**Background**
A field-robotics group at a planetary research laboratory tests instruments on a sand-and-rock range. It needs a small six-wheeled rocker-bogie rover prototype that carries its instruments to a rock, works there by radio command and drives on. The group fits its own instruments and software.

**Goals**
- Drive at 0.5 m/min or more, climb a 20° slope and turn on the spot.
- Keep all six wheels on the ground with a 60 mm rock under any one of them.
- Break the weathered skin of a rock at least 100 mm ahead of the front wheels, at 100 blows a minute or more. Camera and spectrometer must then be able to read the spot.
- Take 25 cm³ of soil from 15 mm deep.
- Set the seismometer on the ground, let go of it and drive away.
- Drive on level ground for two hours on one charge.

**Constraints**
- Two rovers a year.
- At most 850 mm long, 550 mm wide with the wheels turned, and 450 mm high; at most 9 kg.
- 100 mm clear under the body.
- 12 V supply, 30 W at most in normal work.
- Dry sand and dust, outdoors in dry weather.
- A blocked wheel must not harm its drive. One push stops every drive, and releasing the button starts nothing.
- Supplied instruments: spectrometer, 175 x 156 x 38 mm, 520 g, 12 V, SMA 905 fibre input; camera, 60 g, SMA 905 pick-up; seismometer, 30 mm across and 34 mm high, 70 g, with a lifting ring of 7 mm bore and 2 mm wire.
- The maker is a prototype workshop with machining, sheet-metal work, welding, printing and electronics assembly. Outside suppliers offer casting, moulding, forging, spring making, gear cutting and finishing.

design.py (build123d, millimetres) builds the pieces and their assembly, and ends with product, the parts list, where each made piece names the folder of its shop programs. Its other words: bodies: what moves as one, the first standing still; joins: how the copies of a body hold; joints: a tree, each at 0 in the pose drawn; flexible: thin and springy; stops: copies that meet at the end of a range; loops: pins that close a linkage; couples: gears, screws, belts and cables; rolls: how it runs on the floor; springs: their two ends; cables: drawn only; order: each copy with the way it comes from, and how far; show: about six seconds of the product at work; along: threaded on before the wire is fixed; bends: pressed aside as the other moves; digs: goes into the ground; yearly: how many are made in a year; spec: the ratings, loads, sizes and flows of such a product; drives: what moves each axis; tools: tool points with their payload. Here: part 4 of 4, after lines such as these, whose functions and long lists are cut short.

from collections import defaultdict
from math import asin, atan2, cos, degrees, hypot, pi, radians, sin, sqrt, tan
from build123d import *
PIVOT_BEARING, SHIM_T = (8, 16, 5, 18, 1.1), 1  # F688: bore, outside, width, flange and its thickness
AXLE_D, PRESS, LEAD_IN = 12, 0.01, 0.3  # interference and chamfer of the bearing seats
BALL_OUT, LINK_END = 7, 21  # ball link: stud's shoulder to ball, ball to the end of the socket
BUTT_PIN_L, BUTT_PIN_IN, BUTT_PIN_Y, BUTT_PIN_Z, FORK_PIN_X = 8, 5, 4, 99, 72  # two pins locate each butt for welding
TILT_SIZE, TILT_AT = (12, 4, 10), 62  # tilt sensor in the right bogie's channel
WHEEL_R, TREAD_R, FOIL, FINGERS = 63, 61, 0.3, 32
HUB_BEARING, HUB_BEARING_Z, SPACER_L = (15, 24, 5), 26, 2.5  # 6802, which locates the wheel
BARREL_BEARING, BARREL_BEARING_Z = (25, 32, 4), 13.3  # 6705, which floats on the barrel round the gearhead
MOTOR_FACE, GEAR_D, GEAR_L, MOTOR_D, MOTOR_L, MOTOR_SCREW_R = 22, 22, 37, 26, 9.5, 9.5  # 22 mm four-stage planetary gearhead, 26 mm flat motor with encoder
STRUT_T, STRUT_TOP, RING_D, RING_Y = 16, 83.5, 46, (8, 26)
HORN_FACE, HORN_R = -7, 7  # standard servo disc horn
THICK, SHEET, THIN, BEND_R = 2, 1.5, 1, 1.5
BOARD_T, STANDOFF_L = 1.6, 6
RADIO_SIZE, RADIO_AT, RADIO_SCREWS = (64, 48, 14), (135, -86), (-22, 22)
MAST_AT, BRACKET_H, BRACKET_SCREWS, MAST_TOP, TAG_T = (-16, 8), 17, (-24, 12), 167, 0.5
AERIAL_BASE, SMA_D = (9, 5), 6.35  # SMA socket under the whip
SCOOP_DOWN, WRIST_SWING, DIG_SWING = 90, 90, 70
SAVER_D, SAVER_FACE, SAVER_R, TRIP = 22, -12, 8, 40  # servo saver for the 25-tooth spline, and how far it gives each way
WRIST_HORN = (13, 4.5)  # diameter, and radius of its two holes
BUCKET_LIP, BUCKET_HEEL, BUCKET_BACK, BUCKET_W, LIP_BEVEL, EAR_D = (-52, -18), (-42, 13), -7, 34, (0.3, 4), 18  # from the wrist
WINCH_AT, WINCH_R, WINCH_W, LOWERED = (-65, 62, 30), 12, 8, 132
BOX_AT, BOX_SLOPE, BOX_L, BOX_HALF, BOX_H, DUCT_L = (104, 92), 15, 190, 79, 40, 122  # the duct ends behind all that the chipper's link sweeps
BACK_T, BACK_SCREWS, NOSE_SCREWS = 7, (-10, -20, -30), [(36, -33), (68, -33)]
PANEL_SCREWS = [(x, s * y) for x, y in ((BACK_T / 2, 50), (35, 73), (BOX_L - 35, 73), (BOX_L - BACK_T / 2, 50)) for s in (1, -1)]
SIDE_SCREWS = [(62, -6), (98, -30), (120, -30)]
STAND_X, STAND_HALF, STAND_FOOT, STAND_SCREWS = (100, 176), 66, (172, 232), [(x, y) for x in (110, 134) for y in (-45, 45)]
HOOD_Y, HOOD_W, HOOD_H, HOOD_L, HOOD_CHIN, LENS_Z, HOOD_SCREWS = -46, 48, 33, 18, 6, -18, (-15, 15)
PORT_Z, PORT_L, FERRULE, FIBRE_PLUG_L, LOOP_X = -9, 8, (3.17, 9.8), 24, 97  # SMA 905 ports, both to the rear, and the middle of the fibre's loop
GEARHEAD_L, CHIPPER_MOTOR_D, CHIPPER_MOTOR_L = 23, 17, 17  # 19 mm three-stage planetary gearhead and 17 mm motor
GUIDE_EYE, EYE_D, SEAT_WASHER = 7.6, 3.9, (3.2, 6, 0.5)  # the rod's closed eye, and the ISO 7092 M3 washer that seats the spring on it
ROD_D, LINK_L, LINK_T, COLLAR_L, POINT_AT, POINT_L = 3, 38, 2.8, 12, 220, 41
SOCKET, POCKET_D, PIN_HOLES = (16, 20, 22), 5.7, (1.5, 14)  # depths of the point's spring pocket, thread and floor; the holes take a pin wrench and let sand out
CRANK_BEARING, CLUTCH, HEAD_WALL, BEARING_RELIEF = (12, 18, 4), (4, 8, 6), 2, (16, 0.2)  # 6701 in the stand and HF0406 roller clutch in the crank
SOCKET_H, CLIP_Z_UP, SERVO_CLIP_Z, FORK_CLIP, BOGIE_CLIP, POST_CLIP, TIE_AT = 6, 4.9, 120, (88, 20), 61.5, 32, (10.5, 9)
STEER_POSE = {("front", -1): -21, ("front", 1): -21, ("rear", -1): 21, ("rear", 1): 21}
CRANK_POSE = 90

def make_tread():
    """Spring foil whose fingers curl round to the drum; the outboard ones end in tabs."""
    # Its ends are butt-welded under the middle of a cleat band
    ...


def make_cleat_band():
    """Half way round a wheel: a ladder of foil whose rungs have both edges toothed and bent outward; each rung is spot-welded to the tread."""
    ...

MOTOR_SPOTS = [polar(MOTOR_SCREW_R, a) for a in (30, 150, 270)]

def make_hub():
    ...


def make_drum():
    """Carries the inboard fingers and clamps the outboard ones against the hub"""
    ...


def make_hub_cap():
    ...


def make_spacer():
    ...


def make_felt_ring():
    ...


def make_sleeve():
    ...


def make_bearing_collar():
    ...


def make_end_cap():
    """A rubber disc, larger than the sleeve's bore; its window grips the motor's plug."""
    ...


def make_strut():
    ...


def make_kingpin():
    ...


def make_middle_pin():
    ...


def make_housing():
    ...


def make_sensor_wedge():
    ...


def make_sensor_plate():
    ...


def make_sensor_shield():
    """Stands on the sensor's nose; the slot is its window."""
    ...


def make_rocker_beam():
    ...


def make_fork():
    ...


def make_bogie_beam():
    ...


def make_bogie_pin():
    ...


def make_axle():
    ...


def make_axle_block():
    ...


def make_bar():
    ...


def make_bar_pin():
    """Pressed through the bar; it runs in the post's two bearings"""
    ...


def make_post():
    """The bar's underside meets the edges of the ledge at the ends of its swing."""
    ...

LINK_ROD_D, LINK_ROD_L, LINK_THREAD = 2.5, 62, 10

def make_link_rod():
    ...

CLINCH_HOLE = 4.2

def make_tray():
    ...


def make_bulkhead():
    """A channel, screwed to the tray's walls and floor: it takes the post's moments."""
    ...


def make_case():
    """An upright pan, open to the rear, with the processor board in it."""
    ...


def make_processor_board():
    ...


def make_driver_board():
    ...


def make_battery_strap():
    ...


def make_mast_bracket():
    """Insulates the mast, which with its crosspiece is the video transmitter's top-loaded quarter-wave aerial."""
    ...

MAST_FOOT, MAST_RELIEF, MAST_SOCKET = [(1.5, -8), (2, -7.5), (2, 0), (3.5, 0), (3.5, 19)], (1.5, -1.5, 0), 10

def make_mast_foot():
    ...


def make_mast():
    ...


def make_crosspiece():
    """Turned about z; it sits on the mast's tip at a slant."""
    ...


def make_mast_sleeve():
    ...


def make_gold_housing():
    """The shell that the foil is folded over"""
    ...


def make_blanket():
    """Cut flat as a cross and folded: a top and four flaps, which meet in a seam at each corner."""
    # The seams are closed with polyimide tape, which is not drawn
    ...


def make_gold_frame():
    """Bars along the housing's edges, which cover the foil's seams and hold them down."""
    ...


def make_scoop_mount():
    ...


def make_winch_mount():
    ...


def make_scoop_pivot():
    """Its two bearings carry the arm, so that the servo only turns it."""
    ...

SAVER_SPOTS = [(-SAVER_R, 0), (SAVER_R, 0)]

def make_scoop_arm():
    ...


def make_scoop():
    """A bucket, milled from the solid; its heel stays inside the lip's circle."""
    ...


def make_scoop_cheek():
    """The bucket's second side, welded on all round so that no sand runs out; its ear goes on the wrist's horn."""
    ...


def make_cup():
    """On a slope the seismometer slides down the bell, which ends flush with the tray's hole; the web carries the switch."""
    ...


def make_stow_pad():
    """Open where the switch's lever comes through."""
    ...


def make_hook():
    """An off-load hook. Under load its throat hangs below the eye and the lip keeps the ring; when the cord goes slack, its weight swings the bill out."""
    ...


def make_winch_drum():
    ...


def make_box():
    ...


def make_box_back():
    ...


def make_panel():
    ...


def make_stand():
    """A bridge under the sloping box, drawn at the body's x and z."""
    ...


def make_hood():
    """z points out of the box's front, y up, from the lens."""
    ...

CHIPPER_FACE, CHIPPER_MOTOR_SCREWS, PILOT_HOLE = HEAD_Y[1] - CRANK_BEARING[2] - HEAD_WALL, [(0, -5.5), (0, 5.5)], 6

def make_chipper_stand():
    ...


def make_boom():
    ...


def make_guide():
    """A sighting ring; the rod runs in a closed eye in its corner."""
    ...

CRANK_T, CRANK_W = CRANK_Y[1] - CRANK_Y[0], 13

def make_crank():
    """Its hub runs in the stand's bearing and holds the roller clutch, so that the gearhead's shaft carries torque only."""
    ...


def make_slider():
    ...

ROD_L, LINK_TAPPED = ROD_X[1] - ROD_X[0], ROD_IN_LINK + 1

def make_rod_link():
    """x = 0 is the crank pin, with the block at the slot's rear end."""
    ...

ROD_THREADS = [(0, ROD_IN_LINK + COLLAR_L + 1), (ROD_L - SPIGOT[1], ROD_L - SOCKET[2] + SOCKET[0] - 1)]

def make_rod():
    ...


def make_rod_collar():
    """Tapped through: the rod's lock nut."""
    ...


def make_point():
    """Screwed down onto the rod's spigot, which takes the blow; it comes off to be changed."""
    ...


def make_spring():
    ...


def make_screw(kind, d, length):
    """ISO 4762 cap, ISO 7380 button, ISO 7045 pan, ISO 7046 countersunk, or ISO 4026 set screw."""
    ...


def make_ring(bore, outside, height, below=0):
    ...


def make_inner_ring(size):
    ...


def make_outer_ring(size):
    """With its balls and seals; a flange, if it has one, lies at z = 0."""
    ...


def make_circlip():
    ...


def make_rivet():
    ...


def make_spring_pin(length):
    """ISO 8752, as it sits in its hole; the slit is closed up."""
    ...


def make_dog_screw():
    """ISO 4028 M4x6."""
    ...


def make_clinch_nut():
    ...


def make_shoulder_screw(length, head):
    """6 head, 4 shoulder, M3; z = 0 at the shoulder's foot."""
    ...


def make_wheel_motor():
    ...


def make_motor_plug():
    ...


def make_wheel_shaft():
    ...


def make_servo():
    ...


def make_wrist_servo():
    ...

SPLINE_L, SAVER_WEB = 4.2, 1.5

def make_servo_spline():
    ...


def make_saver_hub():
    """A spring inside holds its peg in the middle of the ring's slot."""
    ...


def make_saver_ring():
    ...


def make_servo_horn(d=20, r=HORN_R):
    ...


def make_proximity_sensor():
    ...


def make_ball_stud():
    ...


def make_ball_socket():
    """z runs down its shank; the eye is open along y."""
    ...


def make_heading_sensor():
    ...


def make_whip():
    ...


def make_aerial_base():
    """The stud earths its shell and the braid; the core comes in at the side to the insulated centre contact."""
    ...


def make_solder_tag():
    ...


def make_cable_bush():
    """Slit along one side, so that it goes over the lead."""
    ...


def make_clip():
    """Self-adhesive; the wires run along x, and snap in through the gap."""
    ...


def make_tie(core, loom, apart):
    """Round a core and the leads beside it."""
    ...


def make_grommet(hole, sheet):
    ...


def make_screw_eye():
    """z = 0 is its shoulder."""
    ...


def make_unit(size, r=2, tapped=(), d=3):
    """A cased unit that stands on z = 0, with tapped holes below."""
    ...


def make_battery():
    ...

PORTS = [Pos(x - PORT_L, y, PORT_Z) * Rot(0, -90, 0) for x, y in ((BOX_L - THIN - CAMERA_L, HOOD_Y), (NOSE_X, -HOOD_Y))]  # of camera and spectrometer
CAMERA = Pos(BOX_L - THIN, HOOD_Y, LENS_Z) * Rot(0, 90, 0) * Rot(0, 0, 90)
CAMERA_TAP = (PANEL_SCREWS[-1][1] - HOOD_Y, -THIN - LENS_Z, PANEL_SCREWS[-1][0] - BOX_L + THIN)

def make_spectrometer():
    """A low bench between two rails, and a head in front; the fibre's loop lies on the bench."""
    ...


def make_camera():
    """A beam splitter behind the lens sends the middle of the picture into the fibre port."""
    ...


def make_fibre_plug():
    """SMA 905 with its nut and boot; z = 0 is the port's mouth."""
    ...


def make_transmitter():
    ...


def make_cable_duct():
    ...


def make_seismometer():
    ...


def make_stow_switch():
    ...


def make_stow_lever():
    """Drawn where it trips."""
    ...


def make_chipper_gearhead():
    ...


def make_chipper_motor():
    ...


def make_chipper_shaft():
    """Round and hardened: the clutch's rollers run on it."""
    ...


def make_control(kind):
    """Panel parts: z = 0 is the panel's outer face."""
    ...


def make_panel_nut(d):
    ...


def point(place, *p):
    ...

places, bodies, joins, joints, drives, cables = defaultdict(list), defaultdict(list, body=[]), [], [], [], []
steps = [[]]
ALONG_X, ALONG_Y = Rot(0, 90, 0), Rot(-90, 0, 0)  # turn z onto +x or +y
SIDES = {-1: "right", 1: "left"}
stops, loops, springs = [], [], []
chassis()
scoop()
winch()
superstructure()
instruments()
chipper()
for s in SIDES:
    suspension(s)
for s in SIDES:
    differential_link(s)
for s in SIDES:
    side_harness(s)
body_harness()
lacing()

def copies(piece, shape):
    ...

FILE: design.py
def thread(d, start, stop, spot=(0, 0), male=False):
    return {"male": male, "d": d, "pitch": {2: 0.4, 2.5: 0.45, 3: 0.5, 4: 0.7, SMA_D: 25.4 / 36}[d], "from": [*spot, start], "to": [*spot, stop]}


def placed(place, cut):
    return {**cut, **{end: point(place, *cut[end]) for end in ("from", "to")}}


def bush(d, male=True):
    return {"male": male, "d": d, "pitch": 0.75, "from": [0, 0, -THICK if male else 0], "to": [0, 0, 5 if male else 2]}


def made(folder, material, finish, **more):
    return {"folder": folder, "material": material, "finish": finish, **more}


def bought(name, finish, grams, threads=()):
    return {"bought": name, "finish": finish, "grams": grams, **({"threads": threads} if threads else {})}


BAR_STOCK, SHEET_STOCK, STAINLESS, SHAFT_STEEL = "aluminium 6061-T6", "aluminium 5052-H32", "stainless steel 304", "stainless steel 303"
STRONG_ALLOY, SPRING_STEEL = "aluminium 7075-T6", "stainless spring steel 301"
# On 12 V this winding turns the wheel at 1.5 rpm with 1 N m and stalls at 0.1 A and 2.3 N m, which motor and gearhead both bear
WHEEL_MOTOR = "flat DC motor 26 x 9.5 with encoder, 120 ohm winding, 12 V 0.1 A stalled, on a 22 x 37 four-stage planetary gearhead 1294:1, 2.5 N m intermittent"
SERVO = "metal-geared standard servo 6 V, 1.3 N m, 2.2 A stalled"
SCOOP_SERVO = "metal-geared standard servo 6 V, 1.3 N m, 2.2 A stalled, 120 degrees of travel"
WRIST_SERVO = "metal-geared mini servo 29 x 13, 6 V, 0.4 N m, 1.2 A stalled, 180 degrees of travel, with horn"
SERVO_SAVER = "servo saver, a sprung torque hinge for a 25-tooth spline: gives at 0.9 N m, 1.1 N m at 40 degrees each way"
TOOL_SERVO = "metal-geared six-turn standard servo 6 V, 1.3 N m, 2.2 A stalled, with horn"
STOW_SWITCH = "subminiature switch 20 x 10 x 6.4 with simulated roller lever, 0.1 A 30 V, 0.16 N"
CHIPPER_MOTOR = "17 x 17 DC motor 12 V 0.3 A with 19 x 23 three-stage planetary gearhead 66:1 and hardened 4 mm shaft"
BALL_LINK = "ball link with M3 stud and M2.5 socket"
PORT_THREAD = thread(SMA_D, 0, 1 - PORT_L, male=True)
SPECTROMETER_THREADS = [thread(3, THIN - BOX_H, THIN - BOX_H + 7, spot) for spot in STAND_SCREWS] + [thread(2, -THIN, -THIN - 5, spot) for spot in PANEL_SCREWS[2:-1]]
SPECTROMETER_THREADS += [placed(Pos(BOX_L - THIN, *spot) * ALONG_X, thread(2.5, 0, -8)) for spot in NOSE_SCREWS] + [placed(PORTS[1], PORT_THREAD)]
SPECTROMETER_THREADS += [placed(Pos(x, s * (BOX_HALF - THIN), z) * Rot(-90 * s, 0, 0), thread(2.5, 0, -7)) for x, z in SIDE_SCREWS for s in SIDES]
CAMERA_THREADS = [thread(2.5, 0, -6, (v, 0)) for v in HOOD_SCREWS] + [placed(Pos(*CAMERA_TAP) * ALONG_Y, thread(2, 0, -5)), placed(CAMERA.inverse() * PORTS[0], PORT_THREAD)]
HORN_THREADS, WRIST_THREADS = ([thread(2, HORN_FACE, -3, (x, 0)) for x in (-r, r)] for r in (HORN_R, WRIST_HORN[1]))
STRAIGHT = {f"{end} {SIDES[s]} steering": -angle for (end, s), angle in STEER_POSE.items()}
ON_THE_SPOT = {f"{end} {SIDES[s]} steering": (-55 if end == "front" else 55) * s - angle for (end, s), angle in STEER_POSE.items()}
DRIVEN, WOUND, THROWN = 200, 185 - CRANK_POSE, 300

if __name__ == "__main__":
    assembly = Compound(children=[
        *copies("Tread", make_tread()),  # Tread
        *copies("Cleat band", make_cleat_band()),  # Cleat band
        *copies("Hub", make_hub()),  # Hub
        *copies("Drum", make_drum()),  # Drum
        *copies("Hub cap", make_hub_cap()),  # Hub cap
        *copies("Spacer", make_spacer()),  # Spacer
        *copies("Felt ring", make_felt_ring()),  # Felt ring
        *copies("Drive sleeve", make_sleeve()),  # Drive sleeve
        *copies("End cap", make_end_cap()),  # End cap
        *copies("Strut", make_strut()),  # Strut
        *copies("Kingpin", make_kingpin()),  # Kingpin
        *copies("Corner housing", make_housing()),  # Corner housing
        *copies("Sensor wedge", make_sensor_wedge()),  # Sensor wedge
        *copies("Sensor plate", make_sensor_plate()),  # Sensor plate
        *copies("Sensor shield", make_sensor_shield()),  # Sensor shield
        *copies("Rocker beam", make_rocker_beam()),  # Rocker beam
        *copies("Fork", make_fork()),  # Fork
        *copies("Bogie beam", make_bogie_beam()),  # Bogie beam
        *copies("Bogie pin", make_bogie_pin()),  # Bogie pin
        *copies("Axle", make_axle()),  # Axle
        *copies("Axle block", make_axle_block()),  # Axle block
        *copies("Differential bar", make_bar()),  # Differential bar
        *copies("Post", make_post()),  # Post
        *copies("Link rod", make_link_rod()),  # Link rod
        *copies("Tray", make_tray()),  # Tray
        *copies("Bulkhead", make_bulkhead()),  # Bulkhead
        *copies("Case", make_case()),  # Case
        *copies("Processor board", make_processor_board()),  # Processor board
        *copies("Driver board", make_driver_board()),  # Driver board
        *copies("Battery strap", make_battery_strap()),  # Battery strap
        *copies("Mast bracket", make_mast_bracket()),  # Mast bracket
        *copies("Mast foot", make_mast_foot()),  # Mast foot
        *copies("Mast", make_mast()),  # Mast
        *copies("Crosspiece", make_crosspiece()),  # Crosspiece
        *copies("Mast sleeve", make_mast_sleeve()),  # Mast sleeve
        *copies("Gold housing", make_gold_housing()),  # Gold housing
        *copies("Housing frame", make_gold_frame()),  # Housing frame
        *copies("Scoop mount", make_scoop_mount()),  # Scoop mount
        *copies("Winch mount", make_winch_mount()),  # Winch mount
        *copies("Scoop", make_scoop()),  # Scoop
        *copies("Winch drum", make_winch_drum()),  # Winch drum
        *copies("Instrument box", make_box()),  # Instrument box
        *copies("Box back", make_box_back()),  # Box back
        *copies("Panel", make_panel()),  # Panel
        *copies("Box stand", make_stand()),  # Box stand
        *copies("Hood", make_hood()),  # Hood
        *copies("Chipper stand", make_chipper_stand()),  # Chipper stand
        *copies("Boom", make_boom()),  # Boom
        *copies("Guide", make_guide()),  # Guide
        *copies("Crank", make_crank()),  # Crank
        *copies("Rod link", make_rod_link()),  # Rod link
        *copies("Rod", make_rod()),  # Rod
        *copies("Rod collar", make_rod_collar()),  # Rod collar
        *copies("Point", make_point()),  # Point
        *copies("Middle pin", make_middle_pin()),  # Middle pin
        *copies("Bearing collar", make_bearing_collar()),  # Bearing collar

        *copies("Bar pin", make_bar_pin()),  # Bar pin
        *copies("Scoop arm", make_scoop_arm()),  # Scoop arm
        *copies("Seismometer cup", make_cup()),  # Seismometer cup
        *copies("Foil blanket", make_blanket()),  # Foil blanket
        *copies("Scoop cheek", make_scoop_cheek()),  # Scoop cheek
        *copies("Scoop pivot", make_scoop_pivot()),  # Scoop pivot
        *copies("Stow pad", make_stow_pad()),  # Stow pad
        *copies("Release hook", make_hook()),  # Release hook
        *copies("Slider", make_slider()),  # Slider
        *copies("Hammer spring", make_spring()),  # Hammer spring
        *copies("Wheel gearmotor", make_wheel_motor()),  # Wheel gearmotor
        *copies("Wheel gearmotor shaft", make_wheel_shaft()),  # Wheel gearmotor shaft
        *copies("Steering servo", make_servo()),  # Steering servo
        *copies("Steering servo spline", make_servo_spline()),  # Steering servo spline
        *copies("Tool servo", make_servo()),  # Tool servo
        *copies("Tool servo horn", make_servo_horn()),  # Tool servo horn
        *copies("Scoop servo", make_servo()),  # Scoop servo
        *copies("Scoop servo spline", make_servo_spline()),  # Scoop servo spline
        *copies("Servo saver hub", make_saver_hub()),  # Servo saver hub
        *copies("Servo saver ring", make_saver_ring()),  # Servo saver ring
        *copies("Wrist servo", make_wrist_servo()),  # Wrist servo
        *copies("Wrist servo horn", make_servo_horn(*WRIST_HORN)),  # Wrist servo horn
        *copies("Chipper gearhead", make_chipper_gearhead()),  # Chipper gearhead
        *copies("Chipper motor", make_chipper_motor()),  # Chipper motor
        *copies("Chipper motor shaft", make_chipper_shaft()),  # Chipper motor shaft
        *copies("Hub bearing outer", make_outer_ring(HUB_BEARING)),  # Hub bearing outer
        *copies("Hub bearing inner", make_inner_ring(HUB_BEARING)),  # Hub bearing inner
        *copies("Pivot bearing outer", make_outer_ring(PIVOT_BEARING)),  # Pivot bearing outer
        *copies("Pivot bearing inner", make_inner_ring(PIVOT_BEARING)),  # Pivot bearing inner
        *copies("Barrel bearing outer", make_outer_ring(BARREL_BEARING)),  # Barrel bearing outer
        *copies("Barrel bearing inner", make_inner_ring(BARREL_BEARING)),  # Barrel bearing inner
        *copies("Crank bearing outer", make_outer_ring(CRANK_BEARING)),  # Crank bearing outer
        *copies("Crank bearing inner", make_inner_ring(CRANK_BEARING)),  # Crank bearing inner
        *copies("Roller clutch", make_ring(*CLUTCH)),  # Roller clutch
        *copies("Ball stud", make_ball_stud()),  # Ball stud
        *copies("Ball socket", make_ball_socket()),  # Ball socket
        *copies("Proximity sensor", make_proximity_sensor()),  # Proximity sensor
        *copies("Heading sensor", make_heading_sensor()),  # Heading sensor
        *copies("Whip aerial", make_whip()),  # Whip aerial
        *copies("Aerial base", make_aerial_base()),  # Aerial base
        *copies("Solder tag", make_solder_tag()),  # Solder tag
        *copies("Motor plug", make_motor_plug()),  # Motor plug
        *copies("Tilt sensor", make_unit(TILT_SIZE, 1)),  # Tilt sensor
        *copies("Cable clip", make_clip()),  # Cable clip
        *copies("Cable tie", make_tie(AXLE_D, 8.6, TIE_AT[0])),  # Cable tie
        *copies("Motor tie", make_tie(CHIPPER_MOTOR_D, 2, CHIPPER_MOTOR_D / 2 + 1)),  # Motor tie
        *copies("Grommet 14", make_grommet(14, THICK)),  # Grommet 14
        *copies("Grommet 12", make_grommet(12, SHEET + THIN)),  # Grommet 12
        *copies("Cable bush", make_cable_bush()),  # Cable bush
        *copies("Screw eye", make_screw_eye()),  # Screw eye
        *copies("Video transmitter", make_transmitter()),  # Video transmitter
        *copies("Battery", make_battery()),  # Battery
        *copies("Radio modem", make_unit(RADIO_SIZE, 2, [(x, 0) for x in RADIO_SCREWS])),  # Radio modem
        *copies("Spectrometer", make_spectrometer()),  # Spectrometer
        *copies("Camera", make_camera()),  # Camera
        *copies("Seismometer", make_seismometer()),  # Seismometer
        *copies("Stow switch", make_stow_switch()),  # Stow switch
        *copies("Stow switch lever", make_stow_lever()),  # Stow switch lever
        *copies("Fibre plug", make_fibre_plug()),  # Fibre plug
        *copies("Cable duct", make_cable_duct()),  # Cable duct
        *copies("Main switch", make_control("switch")),  # Main switch
        *copies("Stop button", make_control("stop")),  # Stop button
        *copies("Start button", make_control("stop")),  # Start button
        *copies("Charging socket", make_control("jack")),  # Charging socket
        *copies("Panel nut M6", make_panel_nut(6)),  # Panel nut M6
        *copies("Panel nut M7", make_panel_nut(7)),  # Panel nut M7
        *copies("Panel nut M8", make_panel_nut(8)),  # Panel nut M8
        *copies("Circlip", make_circlip()),  # Circlip
        *copies("Shim", make_ring(8.05, 10, SHIM_T)),  # Shim
        *copies("Washer M4", make_ring(4.3, 12, 1)),  # Washer M4
        *copies("Washer 4x9x0.5", make_ring(4.1, 9, 0.5)),  # Washer 4x9x0.5
        *copies("Seat washer", make_ring(*SEAT_WASHER)),  # Seat washer
        *copies("Rivet", make_rivet()),  # Rivet
        *copies("Cross pin", make_spring_pin(STRUT_T)),  # Cross pin
        *copies("Butt pin", make_spring_pin(BUTT_PIN_L)),  # Butt pin
        *copies("Clinch nut M3", make_clinch_nut()),  # Clinch nut M3
        *copies("Standoff", make_ring(3, CLINCH_HOLE, STANDOFF_L)),  # Standoff
        *copies("Shoulder screw 4x4", make_shoulder_screw(4, 1.5)),  # Shoulder screw 4x4
        *copies("Countersunk screw M2x5", make_screw("flat", 2, 5)),  # Countersunk screw M2x5
        *copies("Countersunk screw M2x10", make_screw("flat", 2, 10)),  # Countersunk screw M2x10
        *copies("Tapping screw 2.2x13", make_screw("pan", 2.2, 13)),  # Tapping screw 2.2x13
        *copies("Tapping screw 2.9x9.5", make_screw("pan", 2.9, 9.5)),  # Tapping screw 2.9x9.5
        *copies("Pan screw M2x6", make_screw("pan", 2, 6)),  # Pan screw M2x6
        *copies("Pan screw M2x12", make_screw("pan", 2, 12)),  # Pan screw M2x12
        *copies("Cap screw M2x8", make_screw("cap", 2, 8)),  # Cap screw M2x8
        *copies("Cap screw M2x14", make_screw("cap", 2, 14)),  # Cap screw M2x14
        *copies("Button screw M2.5x6", make_screw("button", 2.5, 6)),  # Button screw M2.5x6
        *copies("Button screw M2.5x8", make_screw("button", 2.5, 8)),  # Button screw M2.5x8
        *copies("Button screw M3x6", make_screw("button", 3, 6)),  # Button screw M3x6
        *copies("Button screw M3x8", make_screw("button", 3, 8)),  # Button screw M3x8
        *copies("Button screw M4x8", make_screw("button", 4, 8)),  # Button screw M4x8
        *copies("Dog screw M4x6", make_dog_screw()),  # Dog screw M4x6
        *copies("Set screw M4x4", make_screw("set", 4, 4)),  # Set screw M4x4
    ])

product = {
    "name": "Rocky IV rocker-bogie microrover",
    "yearly": 2,
    "pieces": {
        "Tread": made("tread", SPRING_STEEL, "stainless steel", flexible=True),
        "Cleat band": made("cleat_band", STAINLESS, "grey stainless steel", flexible=True),
        "Hub": made("hub", BAR_STOCK, "aluminium"),
        "Drum": made("drum", BAR_STOCK, "aluminium"),
        "Hub cap": made("hub_cap", STRONG_ALLOY, "aluminium"),
        "Spacer": made("spacer", BAR_STOCK, "aluminium"),
        "Felt ring": made("felt_ring", "felt", "grey felt"),
        "Drive sleeve": made("drive_sleeve", BAR_STOCK, "#161618 anodised aluminium"),
        "End cap": made("end_cap", "rubber", "black rubber"),
        "Strut": made("strut", BAR_STOCK, "aluminium"),
        "Kingpin": made("kingpin", SHAFT_STEEL, "stainless steel"),
        "Corner housing": made("corner_housing", BAR_STOCK, "aluminium"),
        "Sensor wedge": made("sensor_wedge", BAR_STOCK, "#161618 anodised aluminium"),
        "Sensor plate": made("sensor_plate", SHEET_STOCK, "aluminium"),
        "Sensor shield": made("sensor_shield", SHEET_STOCK, "aluminium"),
        "Rocker beam": made("rocker_beam", BAR_STOCK, "aluminium"),
        "Fork": made("fork", BAR_STOCK, "aluminium"),
        "Bogie beam": made("bogie_beam", BAR_STOCK, "aluminium"),
        "Bogie pin": made("bogie_pin", SHAFT_STEEL, "stainless steel"),
        "Axle": made("axle", STRONG_ALLOY, "aluminium"),
        "Axle block": made("axle_block", BAR_STOCK, "aluminium"),
        "Differential bar": made("differential_bar", BAR_STOCK, "aluminium"),
        "Post": made("post", BAR_STOCK, "aluminium"),
        "Link rod": made("link_rod", STAINLESS, "stainless steel", threads=[thread(LINK_ROD_D, s * LINK_ROD_L / 2, s * (LINK_ROD_L / 2 - LINK_THREAD - 1), male=True) for s in (1, -1)]),
        "Tray": made("tray", SHEET_STOCK, "aluminium"),
        "Bulkhead": made("bulkhead", SHEET_STOCK, "aluminium"),
        "Case": made("case", SHEET_STOCK, "#ddd0b0 paint"),
        "Processor board": made("processor_board", "FR4", "green plastic"),
        "Driver board": made("driver_board", "FR4", "green plastic"),
        "Battery strap": made("battery_strap", SHEET_STOCK, "aluminium"),
        "Mast bracket": made("mast_bracket", "PA6", "#5c5c62 plastic", threads=[thread(4, BRACKET_H + 9, BRACKET_H - 5)]),
        "Mast foot": made("mast_foot", STRONG_ALLOY, "aluminium", threads=[thread(4, MAST_FOOT[0][1], MAST_RELIEF[1], male=True)]),
        "Mast": made("mast", SPRING_STEEL, "stainless steel"),
        "Crosspiece": made("crosspiece", BAR_STOCK, "aluminium"),
        "Mast sleeve": made("mast_sleeve", BAR_STOCK, "#161618 anodised aluminium"),
        "Gold housing": made("gold_housing", "PA12", "white plastic"),
        "Housing frame": made("housing_frame", "PA12", "white plastic"),
        "Scoop mount": made("scoop_mount", BAR_STOCK, "aluminium"),
        "Winch mount": made("winch_mount", BAR_STOCK, "aluminium"),
        "Scoop": made("scoop", BAR_STOCK, "aluminium"),
        "Winch drum": made("winch_drum", "acetal (POM)", "white plastic"),
        "Instrument box": made("instrument_box", SHEET_STOCK, "#58565a polished aluminium"),
        "Box back": made("box_back", BAR_STOCK, "aluminium"),
        "Panel": made("panel", SHEET_STOCK, "#55554f paint"),
        "Box stand": made("box_stand", SHEET_STOCK, "#161618 anodised aluminium"),
        "Hood": made("hood", BAR_STOCK, "#161618 anodised aluminium"),
        "Chipper stand": made("chipper_stand", BAR_STOCK, "aluminium"),
        "Boom": made("boom", BAR_STOCK, "#f0b830 paint"),
        "Guide": made("guide", BAR_STOCK, "aluminium"),
        "Crank": made("crank", BAR_STOCK, "aluminium"),
        "Rod link": made("rod_link", BAR_STOCK, "aluminium", threads=[placed(Pos(LINK_L, 0, 0) * ALONG_X, thread(ROD_D, 0, -LINK_TAPPED))]),
        "Rod": made("rod", SPRING_STEEL, "stainless steel", threads=[thread(ROD_D, *ends, male=True) for ends in ROD_THREADS]),
        "Rod collar": made("rod_collar", BAR_STOCK, "aluminium", threads=[thread(ROD_D, 0, COLLAR_L)]),
        "Point": made("point", "tool steel O1", "steel", threads=[thread(ROD_D, *SOCKET[:2])]),
        "Middle pin": made("middle_pin", SHAFT_STEEL, "stainless steel"),
        "Bearing collar": made("bearing_collar", BAR_STOCK, "aluminium"),
        "Bar pin": made("bar_pin", SHAFT_STEEL, "stainless steel"),
        "Scoop arm": made("scoop_arm", BAR_STOCK, "aluminium"),
        "Seismometer cup": made("seismometer_cup", "PA12", "white plastic"),
        "Foil blanket": made("foil_blanket", "fabric", "#9c5428 polished brass"),
        "Scoop cheek": made("scoop_cheek", SHEET_STOCK, "aluminium"),
        "Scoop pivot": made("scoop_pivot", BAR_STOCK, "aluminium"),
        "Stow pad": made("stow_pad", "foam", "dark grey foam"),
        "Release hook": made("release_hook", STAINLESS, "stainless steel"),
        "Slider": made("slider", "acetal (POM)", "white plastic"),
        "Hammer spring": made("hammer_spring", "spring steel", "steel"),
        "Wheel gearmotor": bought(WHEEL_MOTOR, "black paint", 105, [thread(2, MOTOR_FACE, MOTOR_FACE - 4, spot) for spot in MOTOR_SPOTS]),
        "Wheel gearmotor shaft": bought(WHEEL_MOTOR, "steel", 7),
        "Steering servo": bought(SERVO, "black plastic", 54),
        "Steering servo spline": bought(SERVO, "brass", 3),
        "Tool servo": bought(TOOL_SERVO, "black plastic", 54),
        "Tool servo horn": bought(TOOL_SERVO, "aluminium", 6, HORN_THREADS),
        "Scoop servo": bought(SCOOP_SERVO, "black plastic", 54),
        "Scoop servo spline": bought(SCOOP_SERVO, "brass", 3, [thread(3, -SPLINE_L, 6 - SPLINE_L)]),
        "Servo saver hub": bought(SERVO_SAVER, "aluminium", 4),
        "Servo saver ring": bought(SERVO_SAVER, "aluminium", 9, [thread(2, SAVER_FACE, SAVER_FACE + 6, spot) for spot in SAVER_SPOTS]),
        "Wrist servo": bought(WRIST_SERVO, "black plastic", 20),
        "Wrist servo horn": bought(WRIST_SERVO, "aluminium", 3, WRIST_THREADS),
        "Chipper gearhead": bought(CHIPPER_MOTOR, "black paint", 28, [thread(2, 0, -5, spot) for spot in CHIPPER_MOTOR_SCREWS]),
        "Chipper motor": bought(CHIPPER_MOTOR, "grey paint", 18),
        "Chipper motor shaft": bought(CHIPPER_MOTOR, "steel", 2),
        "Hub bearing outer": {"bought": "BEARING 6802"},
        "Hub bearing inner": {"bought": "BEARING 6802"},
        "Pivot bearing outer": bought("flanged ball bearing F688-2RS 8x16x5", "steel", 3),
        "Pivot bearing inner": bought("flanged ball bearing F688-2RS 8x16x5", "steel", 1.2),
        "Barrel bearing outer": bought("ball bearing 6705-2RS 25x32x4", "steel", 4.5),
        "Barrel bearing inner": bought("ball bearing 6705-2RS 25x32x4", "steel", 2.5),
        "Crank bearing outer": bought("ball bearing 6701-2RS 12x18x4", "steel", 2),
        "Crank bearing inner": bought("ball bearing 6701-2RS 12x18x4", "steel", 1.1),
        "Roller clutch": bought("drawn cup roller clutch HF0406 4x8x6, 0.34 N m", "steel", 1),
        "Ball stud": bought(BALL_LINK, "steel", 1.5, [thread(3, 0, -5, male=True)]),
        "Ball socket": bought(BALL_LINK, "black plastic", 0.8, [thread(LINK_ROD_D, LINK_END, LINK_END - LINK_THREAD)]),
        "Proximity sensor": bought("infrared proximity sensor 5 V 30 mA", "black plastic", 14),
        "Heading sensor": bought("fluxgate heading sensor with tilt output 5 V 20 mA", "light grey plastic", 14),
        "Whip aerial": bought("UHF whip aerial with SMA plug", "black rubber", 12, [thread(SMA_D, AERIAL_BASE[1], AERIAL_BASE[1] + 6)]),
        "Aerial base": bought("SMA aerial base, PTFE-insulated, with M4 earth stud and side crimp for RG178", "brass", 4, [thread(4, 0, -6, male=True), thread(SMA_D, AERIAL_BASE[1], AERIAL_BASE[1] + 5, male=True)]),
        "Solder tag": bought("solder tag M4", "brass", 0.2),
        "Motor plug": bought("keyed five-way plug, 1 mm pitch, 1 A", "black plastic", 0.2),
        "Tilt sensor": bought("potted tilt sensor 5 V 1 mA with pulse-width output", "black plastic", 1),
        "Cable clip": bought("self-adhesive cable clip 8", "white plastic", 0.3),
        "Cable tie": {**bought("cable tie 3 x 100", "white plastic", 0.3), "flexible": True},
        "Motor tie": {**bought("cable tie 3 x 100", "white plastic", 0.3), "flexible": True},
        "Grommet 14": {**bought("split grommet for a 14 hole", "black rubber", 0.4), "material": "rubber"},
        "Grommet 12": {**bought("split grommet for a 12 hole", "black rubber", 0.4), "material": "rubber"},
        "Cable bush": {**bought("split rubber cable bush 9 x 4 x 16", "black rubber", 0.9), "material": "rubber"},
        "Screw eye": bought("screw eye M3", "steel", 1, [thread(3, 0, -5, male=True)]),
        "Video transmitter": bought("UHF video transmitter module 5 V 0.5 W with aerial wire", "black plastic", 8),
        "Battery": bought("NiCd battery pack 12 V 2.5 Ah, ten sub-C cells, with thermal fuse", "#202024 plastic", 610),
        "Radio modem": bought("UHF radio modem 5 V 1.5 W", "#8a5a30 paint", 70, [thread(3, 0, 6, (x, 0)) for x in RADIO_SCREWS]),
        "Spectrometer": bought("visible and near infrared point spectrometer 12 V 2 W with SMA 905 fibre input", "#b89868 paint", 520, SPECTROMETER_THREADS),
        "Camera": bought("CCD camera with lens and SMA 905 fibre pick-up 12 V 1.2 W", "black plastic", 60, CAMERA_THREADS),
        "Seismometer": bought("micro seismometer, self-contained, with radio link and lifting ring", "aluminium", 70),
        "Stow switch": bought(STOW_SWITCH, "black plastic", 1.7),
        "Stow switch lever": {**bought(STOW_SWITCH, "stainless steel", 0.2), "flexible": True},
        "Fibre plug": bought("SMA 905 plug of a 250 mm patch cord, 200 micron fibre", "stainless steel", 4, [thread(SMA_D, -5, 0.2)]),
        "Cable duct": bought("self-adhesive slotted cable duct 6 x 7", "#3a2c2c plastic", 3),
        "Main switch": bought("toggle switch 6 A 28 V, M6 bush", "chrome", 5, [bush(6)]),
        "Stop button": bought("latching stop button, normally closed, 1 A 28 V, M7 bush", "red plastic", 5, [bush(7)]),
        "Start button": bought("push button, normally open, 1 A 28 V, M7 bush", "green plastic", 5, [bush(7)]),
        "Charging socket": bought("DC socket 5.5 x 2.1, 3 A, M8 bush", "black plastic", 4, [bush(8)]),
        "Panel nut M6": bought("panel nut M6 x 0.75", "chrome", 0.5, [bush(6, False)]),
        "Panel nut M7": bought("panel nut M7 x 0.75", "chrome", 0.5, [bush(7, False)]),
        "Panel nut M8": bought("panel nut M8 x 0.75", "chrome", 0.5, [bush(8, False)]),
        "Circlip": {**bought("circlip DIN 471 15 x 1", "steel", 0.7), "flexible": True},
        "Shim": bought("shim ring 8 x 10 x 1", "steel", 0.2),
        "Washer M4": bought("large washer ISO 7093 M4", "stainless steel", 0.8),
        "Washer 4x9x0.5": bought("shim washer 4 x 9 x 0.5", "brass", 0.2),
        "Seat washer": bought("small washer ISO 7092 M3, 300 HV", "stainless steel", 0.1),
        "Rivet": {"bought": "RIVET 2x0.6"},
        "Cross pin": bought("spring pin ISO 8752 2.5x16", "steel", 0.4),
        "Butt pin": bought("spring pin ISO 8752 2.5x8", "stainless steel", 0.2),
        "Clinch nut M3": {"bought": "CLINCH M3"},
        "Standoff": {"bought": "STANDOFF M3x6"},
        "Shoulder screw 4x4": bought("low-head shoulder screw 4 x 4, M3", "steel", 1, [thread(3, 0, -CRANK_T, male=True)]),
        "Countersunk screw M2x5": bought("countersunk screw ISO 7046 M2x5", "stainless steel", 0.15, [thread(2, -1.2, -5, male=True)]),
        "Countersunk screw M2x10": bought("countersunk screw ISO 7046 M2x10", "stainless steel", 0.25, [thread(2, -1.2, -10, male=True)]),
        "Tapping screw 2.2x13": {"bought": "TAPPING 2.2x13"},
        "Tapping screw 2.9x9.5": {"bought": "TAPPING 2.9x9.5"},
        "Pan screw M2x6": {"bought": "ISO7045 M2x6"},
        "Pan screw M2x12": {"bought": "ISO7045 M2x12"},
        "Cap screw M2x8": {"bought": "ISO4762 M2x8", "finish": "stainless steel"},
        "Cap screw M2x14": {"bought": "ISO4762 M2x14"},
        "Button screw M2.5x6": {"bought": "ISO7380 M2.5x6", "finish": "stainless steel"},
        "Button screw M2.5x8": {"bought": "ISO7380 M2.5x8"},
        "Button screw M3x6": {"bought": "ISO7380 M3x6", "finish": "stainless steel"},
        "Button screw M3x8": {"bought": "ISO7380 M3x8", "finish": "stainless steel"},
        "Button screw M4x8": {"bought": "ISO7380 M4x8", "finish": "stainless steel"},
        "Dog screw M4x6": bought("dog-point set screw ISO 4028 M4x6", "blackened steel", 0.35, [thread(4, 0, -4, male=True)]),
        "Set screw M4x4": {"bought": "ISO4026 M4x4"},
    },
    "bodies": dict(bodies),
    "joins": joins,
    "joints": joints,
    "stops": stops,
    "loops": loops,
    "springs": springs,
    "bends": [["Stow pad-1", "Seismometer-1"], ["Stow switch lever-1", "Seismometer-1"]],
    "couples": [{"follows": "lowering", "drive": "winch", "ratio": radians(WINCH_R), "drum": "Winch drum-1"}],
    "drives": drives,
    "tools": [{"on": "Scoop-1", "at": point(places["Scoop"][0], (BUCKET_HEEL[0] + BUCKET_BACK) / 2, 0, -BUCKET_W / 2), "payload_kg": 0.05}],
    "rolls": {"along": [1, 0, 0], "wheels": [[f"{end} {SIDES[s]} wheel", *(c for c in bodies[f"{end} {SIDES[s]} wheel"] if c.startswith("Cleat"))] for end, s in STEER_POSE]},
    "digs": ["Scoop-1", "Scoop cheek-1"],
    # Rails: 12 V from the NiCd pack (2.5 Ah) by 1 mm2 leads and an XT30 plug, then two fuses, so that a jammed drive leaves processor and radio alive.
    #   VM, 12 V, through a slow 10 A fuse and a 16 A relay: 9.4 A with every drive stalled at once. From it four 6 V 5 A converters (TPS565208), each for two servos at most,
    #     4.4 A stalled, and each with 3 x 22 uF of ceramic at its output: 6 mV of ripple.
    #   +12V, 1 A, through a 2 A fuse and the main switch, for the instruments and the relay's coil; from it 5 V 1 A (R-78E) for logic, sensors, radio and transmitter.
    #   The charging socket feeds in behind the 2 A fuse through a diode.
    # Stop circuit: the start button pulls the relay in, and VM holds it through the stop button. The button cuts every motor and servo, and releasing it starts nothing.
    #   A watchdog drops the relay and shuts the bridges' registers 0.1 s after the processor's last latch pulse, and from switch-on; the line LIVE tells the processor that VM is there.
    # Wheel gearmotors (0.05 A, 0.1 A stalled): a DRV8871 each; one five-core lead carries the motor and its encoder, which a port of the controller counts.
    #   The controller cuts a motor whose encoder has stood still for 0.5 s, until a new command.
    #   It plugs in at both ends. The corner leads go along rocker and bogie, over the servo and through the strut; the middle ones hang past the bogie's pivot.
    # Chipper motor (0.3 A, 0.7 A stalled): the seventh DRV8871, by the red lead along the right wall. An INA219 reads its current at a shunt, and the controller cuts it
    #   after 0.2 s over 0.45 A; behind that stands a resettable fuse that holds 0.25 A and trips at 0.5 A.
    # Steering, scoop and winch servos (2.2 A stalled) and wrist servo (1.2 A): 6 V and a timer output each, by three-core leads from 3 A sockets on the driver board.
    #   The controller turns the steering servos in pairs, to stay within 30 W.
    # Stow switch: a pair of wires beside the winch's lead to the input STOWED, which ends the winding.
    # Proximity sensors: 5 V and an analogue input each, by the third lead of their corner's loom.
    # Tilt sensor in the right bogie: 5 V and a pulse input, by the thin white lead. It tells the controller how far the wheel beside the chipper has climbed.
    # Main switch, stop button, start button and charging socket: a pair of wires each from the bulkhead to the driver board.
    # The 30-way ribbon takes both rails and all signals to the processor board. From there: heading sensor (5 V, three analogue inputs),
    #   radio modem (5 V, RS-232, coaxial lead to the whip's base), spectrometer (12 V, RS-232), camera (12 V, video) and video transmitter (5 V, video, aerial wire to the tag under the mast).
    # Plugs: those that fit each other have one pin-out. JST PH: 2 ways chipper, 3 sensors and transmitter, 4 radio, 5 wheels, 6 heading sensor. XH: 2 main switch, 3 servos.
    #   EH: 2 charging socket, 3 camera, 4 spectrometer. XA: 2 stop button, 3 start button. ZH: 2 stow switch.
    # The gearheads hold the rover, so there are no brakes; nothing needs a fan.
    "cables": cables,
    "order": steps[0],
    "show": [
        {"move": STRAIGHT, "seconds": 0.6},
        {"move": {"roll": DRIVEN, **{f"middle {side} wheel": degrees(DRIVEN / WHEEL_R) for side in SIDES.values()}}, "seconds": 1.2},
        *[{"move": {"chipper": WOUND + blow * (360 - THROWN), "overrun": (blow + fired) * THROWN}, "seconds": 0.2 if fired else 0.35, "steady": True} for blow in (0, 1) for fired in (0, 1)],
        {"move": {"scoop": SCOOP_DOWN / 2, "wrist": WRIST_SWING}, "seconds": 0.5},
        {"move": {"scoop": SCOOP_DOWN, "wrist": DIG_SWING}, "seconds": 0.3},
        {"move": {"wrist": -DIG_SWING}, "seconds": 0.6},
        {"move": {"scoop": 0, "wrist": 0, "winch": degrees(LOWERED / WINCH_R)}, "seconds": 1},
        {"move": ON_THE_SPOT, "seconds": 0.7},
        {"move": {"right rocker": 5, "right bogie": -24, "left bogie": 4}, "seconds": 0.8},
        {"move": {"right rocker": 0, "right bogie": -10, "left bogie": 0}, "seconds": 0.6},
    ],
    "spec": {"grams": 7000, "volts": 12, "watts": 30,
             "loads": [{"joint": joint, "newton_metres": load} for joint, load in (("front right wheel", 2.2), ("front right steering", 1.3), ("right rocker", 10))]},
}
